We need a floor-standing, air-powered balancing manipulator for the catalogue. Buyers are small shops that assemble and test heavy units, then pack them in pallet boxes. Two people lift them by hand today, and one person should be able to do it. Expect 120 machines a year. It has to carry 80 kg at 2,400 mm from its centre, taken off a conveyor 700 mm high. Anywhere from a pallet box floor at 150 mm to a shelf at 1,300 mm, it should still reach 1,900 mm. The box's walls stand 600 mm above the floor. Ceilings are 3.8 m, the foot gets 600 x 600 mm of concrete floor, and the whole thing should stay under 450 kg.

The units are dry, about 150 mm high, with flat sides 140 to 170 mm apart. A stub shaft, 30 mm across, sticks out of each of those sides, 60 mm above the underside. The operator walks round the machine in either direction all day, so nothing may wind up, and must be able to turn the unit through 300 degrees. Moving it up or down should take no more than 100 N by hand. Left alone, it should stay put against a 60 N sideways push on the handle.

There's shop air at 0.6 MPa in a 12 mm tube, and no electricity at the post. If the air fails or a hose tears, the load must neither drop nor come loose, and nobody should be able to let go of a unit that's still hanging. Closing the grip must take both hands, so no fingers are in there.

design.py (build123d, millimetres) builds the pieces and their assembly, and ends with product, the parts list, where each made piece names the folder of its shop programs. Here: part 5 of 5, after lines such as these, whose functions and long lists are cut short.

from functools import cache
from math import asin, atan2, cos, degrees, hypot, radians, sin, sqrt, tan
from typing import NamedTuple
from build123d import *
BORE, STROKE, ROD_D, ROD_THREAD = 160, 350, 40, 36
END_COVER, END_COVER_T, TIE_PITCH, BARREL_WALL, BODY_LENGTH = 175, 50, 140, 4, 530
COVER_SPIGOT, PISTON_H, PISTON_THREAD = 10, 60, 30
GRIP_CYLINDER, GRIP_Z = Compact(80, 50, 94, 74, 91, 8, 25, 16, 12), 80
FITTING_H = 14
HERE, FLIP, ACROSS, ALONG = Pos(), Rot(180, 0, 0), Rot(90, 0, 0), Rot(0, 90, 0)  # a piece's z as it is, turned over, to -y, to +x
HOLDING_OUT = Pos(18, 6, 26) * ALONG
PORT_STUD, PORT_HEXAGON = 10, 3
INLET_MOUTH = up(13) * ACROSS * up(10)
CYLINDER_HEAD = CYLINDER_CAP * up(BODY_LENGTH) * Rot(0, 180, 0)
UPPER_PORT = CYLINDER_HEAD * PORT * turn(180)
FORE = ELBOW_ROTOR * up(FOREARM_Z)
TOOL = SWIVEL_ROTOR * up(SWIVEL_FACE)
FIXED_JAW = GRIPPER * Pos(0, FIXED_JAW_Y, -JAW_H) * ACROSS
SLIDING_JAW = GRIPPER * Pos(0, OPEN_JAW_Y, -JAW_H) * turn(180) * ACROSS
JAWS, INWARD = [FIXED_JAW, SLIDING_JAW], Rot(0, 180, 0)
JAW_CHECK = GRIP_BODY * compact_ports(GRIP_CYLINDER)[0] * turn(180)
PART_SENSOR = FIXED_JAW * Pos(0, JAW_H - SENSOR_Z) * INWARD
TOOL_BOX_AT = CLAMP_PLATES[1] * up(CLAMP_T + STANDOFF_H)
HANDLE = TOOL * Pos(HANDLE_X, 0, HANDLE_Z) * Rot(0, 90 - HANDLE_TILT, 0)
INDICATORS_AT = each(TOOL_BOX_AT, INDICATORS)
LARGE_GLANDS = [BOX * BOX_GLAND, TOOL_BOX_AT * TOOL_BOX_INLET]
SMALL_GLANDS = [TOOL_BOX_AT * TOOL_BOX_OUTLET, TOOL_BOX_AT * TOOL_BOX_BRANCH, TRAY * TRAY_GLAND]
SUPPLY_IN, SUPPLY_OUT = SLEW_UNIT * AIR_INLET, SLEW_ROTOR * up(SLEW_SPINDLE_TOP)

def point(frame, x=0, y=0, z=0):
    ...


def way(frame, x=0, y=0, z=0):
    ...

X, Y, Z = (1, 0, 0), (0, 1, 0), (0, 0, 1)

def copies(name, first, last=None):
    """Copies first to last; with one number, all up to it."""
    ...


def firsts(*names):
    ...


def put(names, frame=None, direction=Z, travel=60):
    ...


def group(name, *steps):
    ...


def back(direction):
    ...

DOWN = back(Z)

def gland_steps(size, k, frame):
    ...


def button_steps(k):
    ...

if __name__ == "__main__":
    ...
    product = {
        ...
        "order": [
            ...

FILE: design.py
            group("forearm weldment", put("Forearm-1"), put("Forearm pad-1", HERE), put("Cap flange-2", HERE, DOWN), put("End cap-1", FORE, X),
                put("End cap-2", FORE, back(X))),
            group(
                "forearm", put("@forearm weldment"), put("@Swivel unit", HERE, DOWN), put(copies("Arm flange screw", 7, 12), HERE),
                put(copies("Conduit clip", 4, 6), HERE, DOWN), put(copies("Clip screw", 4, 6), HERE, DOWN)),
            put("@forearm", HERE, DOWN, 80), put(copies("Forearm screw", 4), HERE, DOWN),
            group("drop tube", put("Drop tube-1"), put("Drop flange-1", HERE), put(copies("Crush sleeve", 2), TOOL, X, 80)),
            put("@drop tube", HERE, DOWN), put(copies("Drop flange screw", 6), HERE, DOWN),

            group("gripper weldment", put("Gripper top-1"), put("Fixed jaw-1", HERE, DOWN), put(copies("Frame rib", 2), HERE, DOWN)),
            group("jaw weldment", put("Carriage-1"), put("Sliding jaw-1", HERE, DOWN), put(copies("Jaw rib", 2), HERE, DOWN)),
            group("socket", put("Tool flange-1"), put("Socket-1", HERE)),
            *(group(f"jaw pad {k}", put(f"Pad plate-{k}"), put(f"Jaw pad-{k}", JAWS[k - 1], DOWN)) for k in (1, 2)),
            group(
                "jaw", put("@jaw weldment"), put(copies("Guide block", 4), HERE), put(copies("Block screw", 16), HERE, DOWN, 310),
                put("@jaw pad 2", SLIDING_JAW, DOWN), put(copies("Jaw pad screw", 3, 4), SLIDING_JAW), put("Rod sleeve-1", SLIDING_JAW, DOWN)),
            group(
                "gripper", put("@gripper weldment"), put(copies("Tool dowel", 2), HERE), put("@jaw pad 1", FIXED_JAW, DOWN), put(copies("Jaw pad screw", 2), FIXED_JAW),
                {"put": firsts("Grip cylinder", "Grip piston", "Stroke sensor"), "path": [way(TOOL, x=3), way(TOOL, y=320)]},
                put(copies("Grip cylinder screw", 4), FIXED_JAW), put("Jaw check valve-1", JAW_CHECK), put("Part sensor-1", PART_SENSOR),
                put(copies("Sensor screw", 2), PART_SENSOR), put(copies("Guide rail", 2), TOOL, Y, 230), put(copies("Rail screw", 8), HERE, DOWN),
                put("@jaw", TOOL, Y, 200), put("Rod washer-1", SLIDING_JAW), put("Rod screw-1", SLIDING_JAW, Z, 100),
                put("@socket", HERE), put(copies("Tool screw", 4), HERE)),
            put("@gripper", HERE, DOWN, 160), put(copies("Cross bolt", 2), TOOL, X, 100), put(copies("Cross nut", 2), TOOL, back(X)),
            put(["Pinch screw-1", "Pinch screw-3"], TOOL, back(Y)), put(["Pinch screw-2", "Pinch screw-4"], TOOL, Y),

            group("handle weldment", put("Clamp plate-1"), put("Handle arm-1", TOOL, X), put("Handle-1", HANDLE, Y), put("Handle-2", HANDLE, back(Y)),
                put("Handle panel-1", HANDLE)),
            group("handle tray", put("Handle tray-1"), *gland_steps("Small", 3, SMALL_GLANDS[2])),
            group("handle", put("@handle weldment"), *(step for k in range(1, 7) for step in button_steps(k)),
                put("@handle tray", HANDLE, DOWN, 50), put(copies("Tray screw", 4), HANDLE, DOWN)),
            put("@handle", TOOL, X), put("Clamp plate-2", TOOL, back(X)), put(copies("Clamp bolt", 4), TOOL, X, 95), put(copies("Clamp nut", 4), TOOL, back(X)),
            group(
                "tool box", put("Tool box-1"), *gland_steps("Large", 2, LARGE_GLANDS[1]), *gland_steps("Small", 1, SMALL_GLANDS[0]),
                *gland_steps("Small", 2, SMALL_GLANDS[1]),
                put(firsts("Grip valve", "Clamp valve"), TOOL_BOX_AT, Z, 90), put(copies("Valve screw", 23, 26), TOOL_BOX_AT, DOWN)),
            put(copies("Standoff", 5, 8), TOOL_BOX_AT), put("@tool box", TOOL_BOX_AT), put(copies("Tool box screw", 4), TOOL_BOX_AT, Z, 110),
            put(copies("Indicator", 2), INDICATORS_AT[0]), put(copies("Indicator nut", 2), INDICATORS_AT[0], DOWN, 30),
            put("Tool box lid-1", TOOL_BOX_AT), put(copies("Lid screw", 2), HERE, DOWN, 20), put(copies("Lid screw", 3, 4), HERE, Z, 20),

            {"put": copies("Cable tie", 3), "in_place": "tied"}, put("Air coupling-1", HERE),
        ],
        "show": [
            {"move": {"elbow": -60, "swivel": 40, "lift": -8}, "seconds": 1.2},
            {"move": {"grip": GRIP_CYLINDER.stroke / 2}, "seconds": 0.4},
            {"move": {"lift": 12}, "seconds": 0.8},
            {"move": {"slew": 150, "elbow": -100, "swivel": 170}, "seconds": 2},
            {"move": {"lift": -32}, "seconds": 1.2},
            {"move": {"grip": 0}, "seconds": 0.4},
            {"move": {"slew": 0, "lift": 0, "elbow": 0, "swivel": 0}, "seconds": 2},
        ],
        "stands": False,
        "mounted": ["Base plate-1", *copies("Anchor", 8)],
        "spec": {
            "grams": 340000,
            "loads": [{"in": "Cylinder barrel-1", "bar": 6}],
            "flows": [
                {"of": "air", "bar": 6, "in": point(SUPPLY_IN * INLET_MOUTH, z=FITTING_H - 2), "out": point(SUPPLY_OUT, z=PORT_HEXAGON + FITTING_H - 2), "bore": 8},
                {"of": "air", "bar": 6, "in": point(UPPER_PORT * HOLDING_OUT, z=FITTING_H - 2),
                 "out": point(CYLINDER_HEAD, BORE / 3, 0, END_COVER_T + COVER_SPIGOT + 20), "bore": 8}],
        },
    }
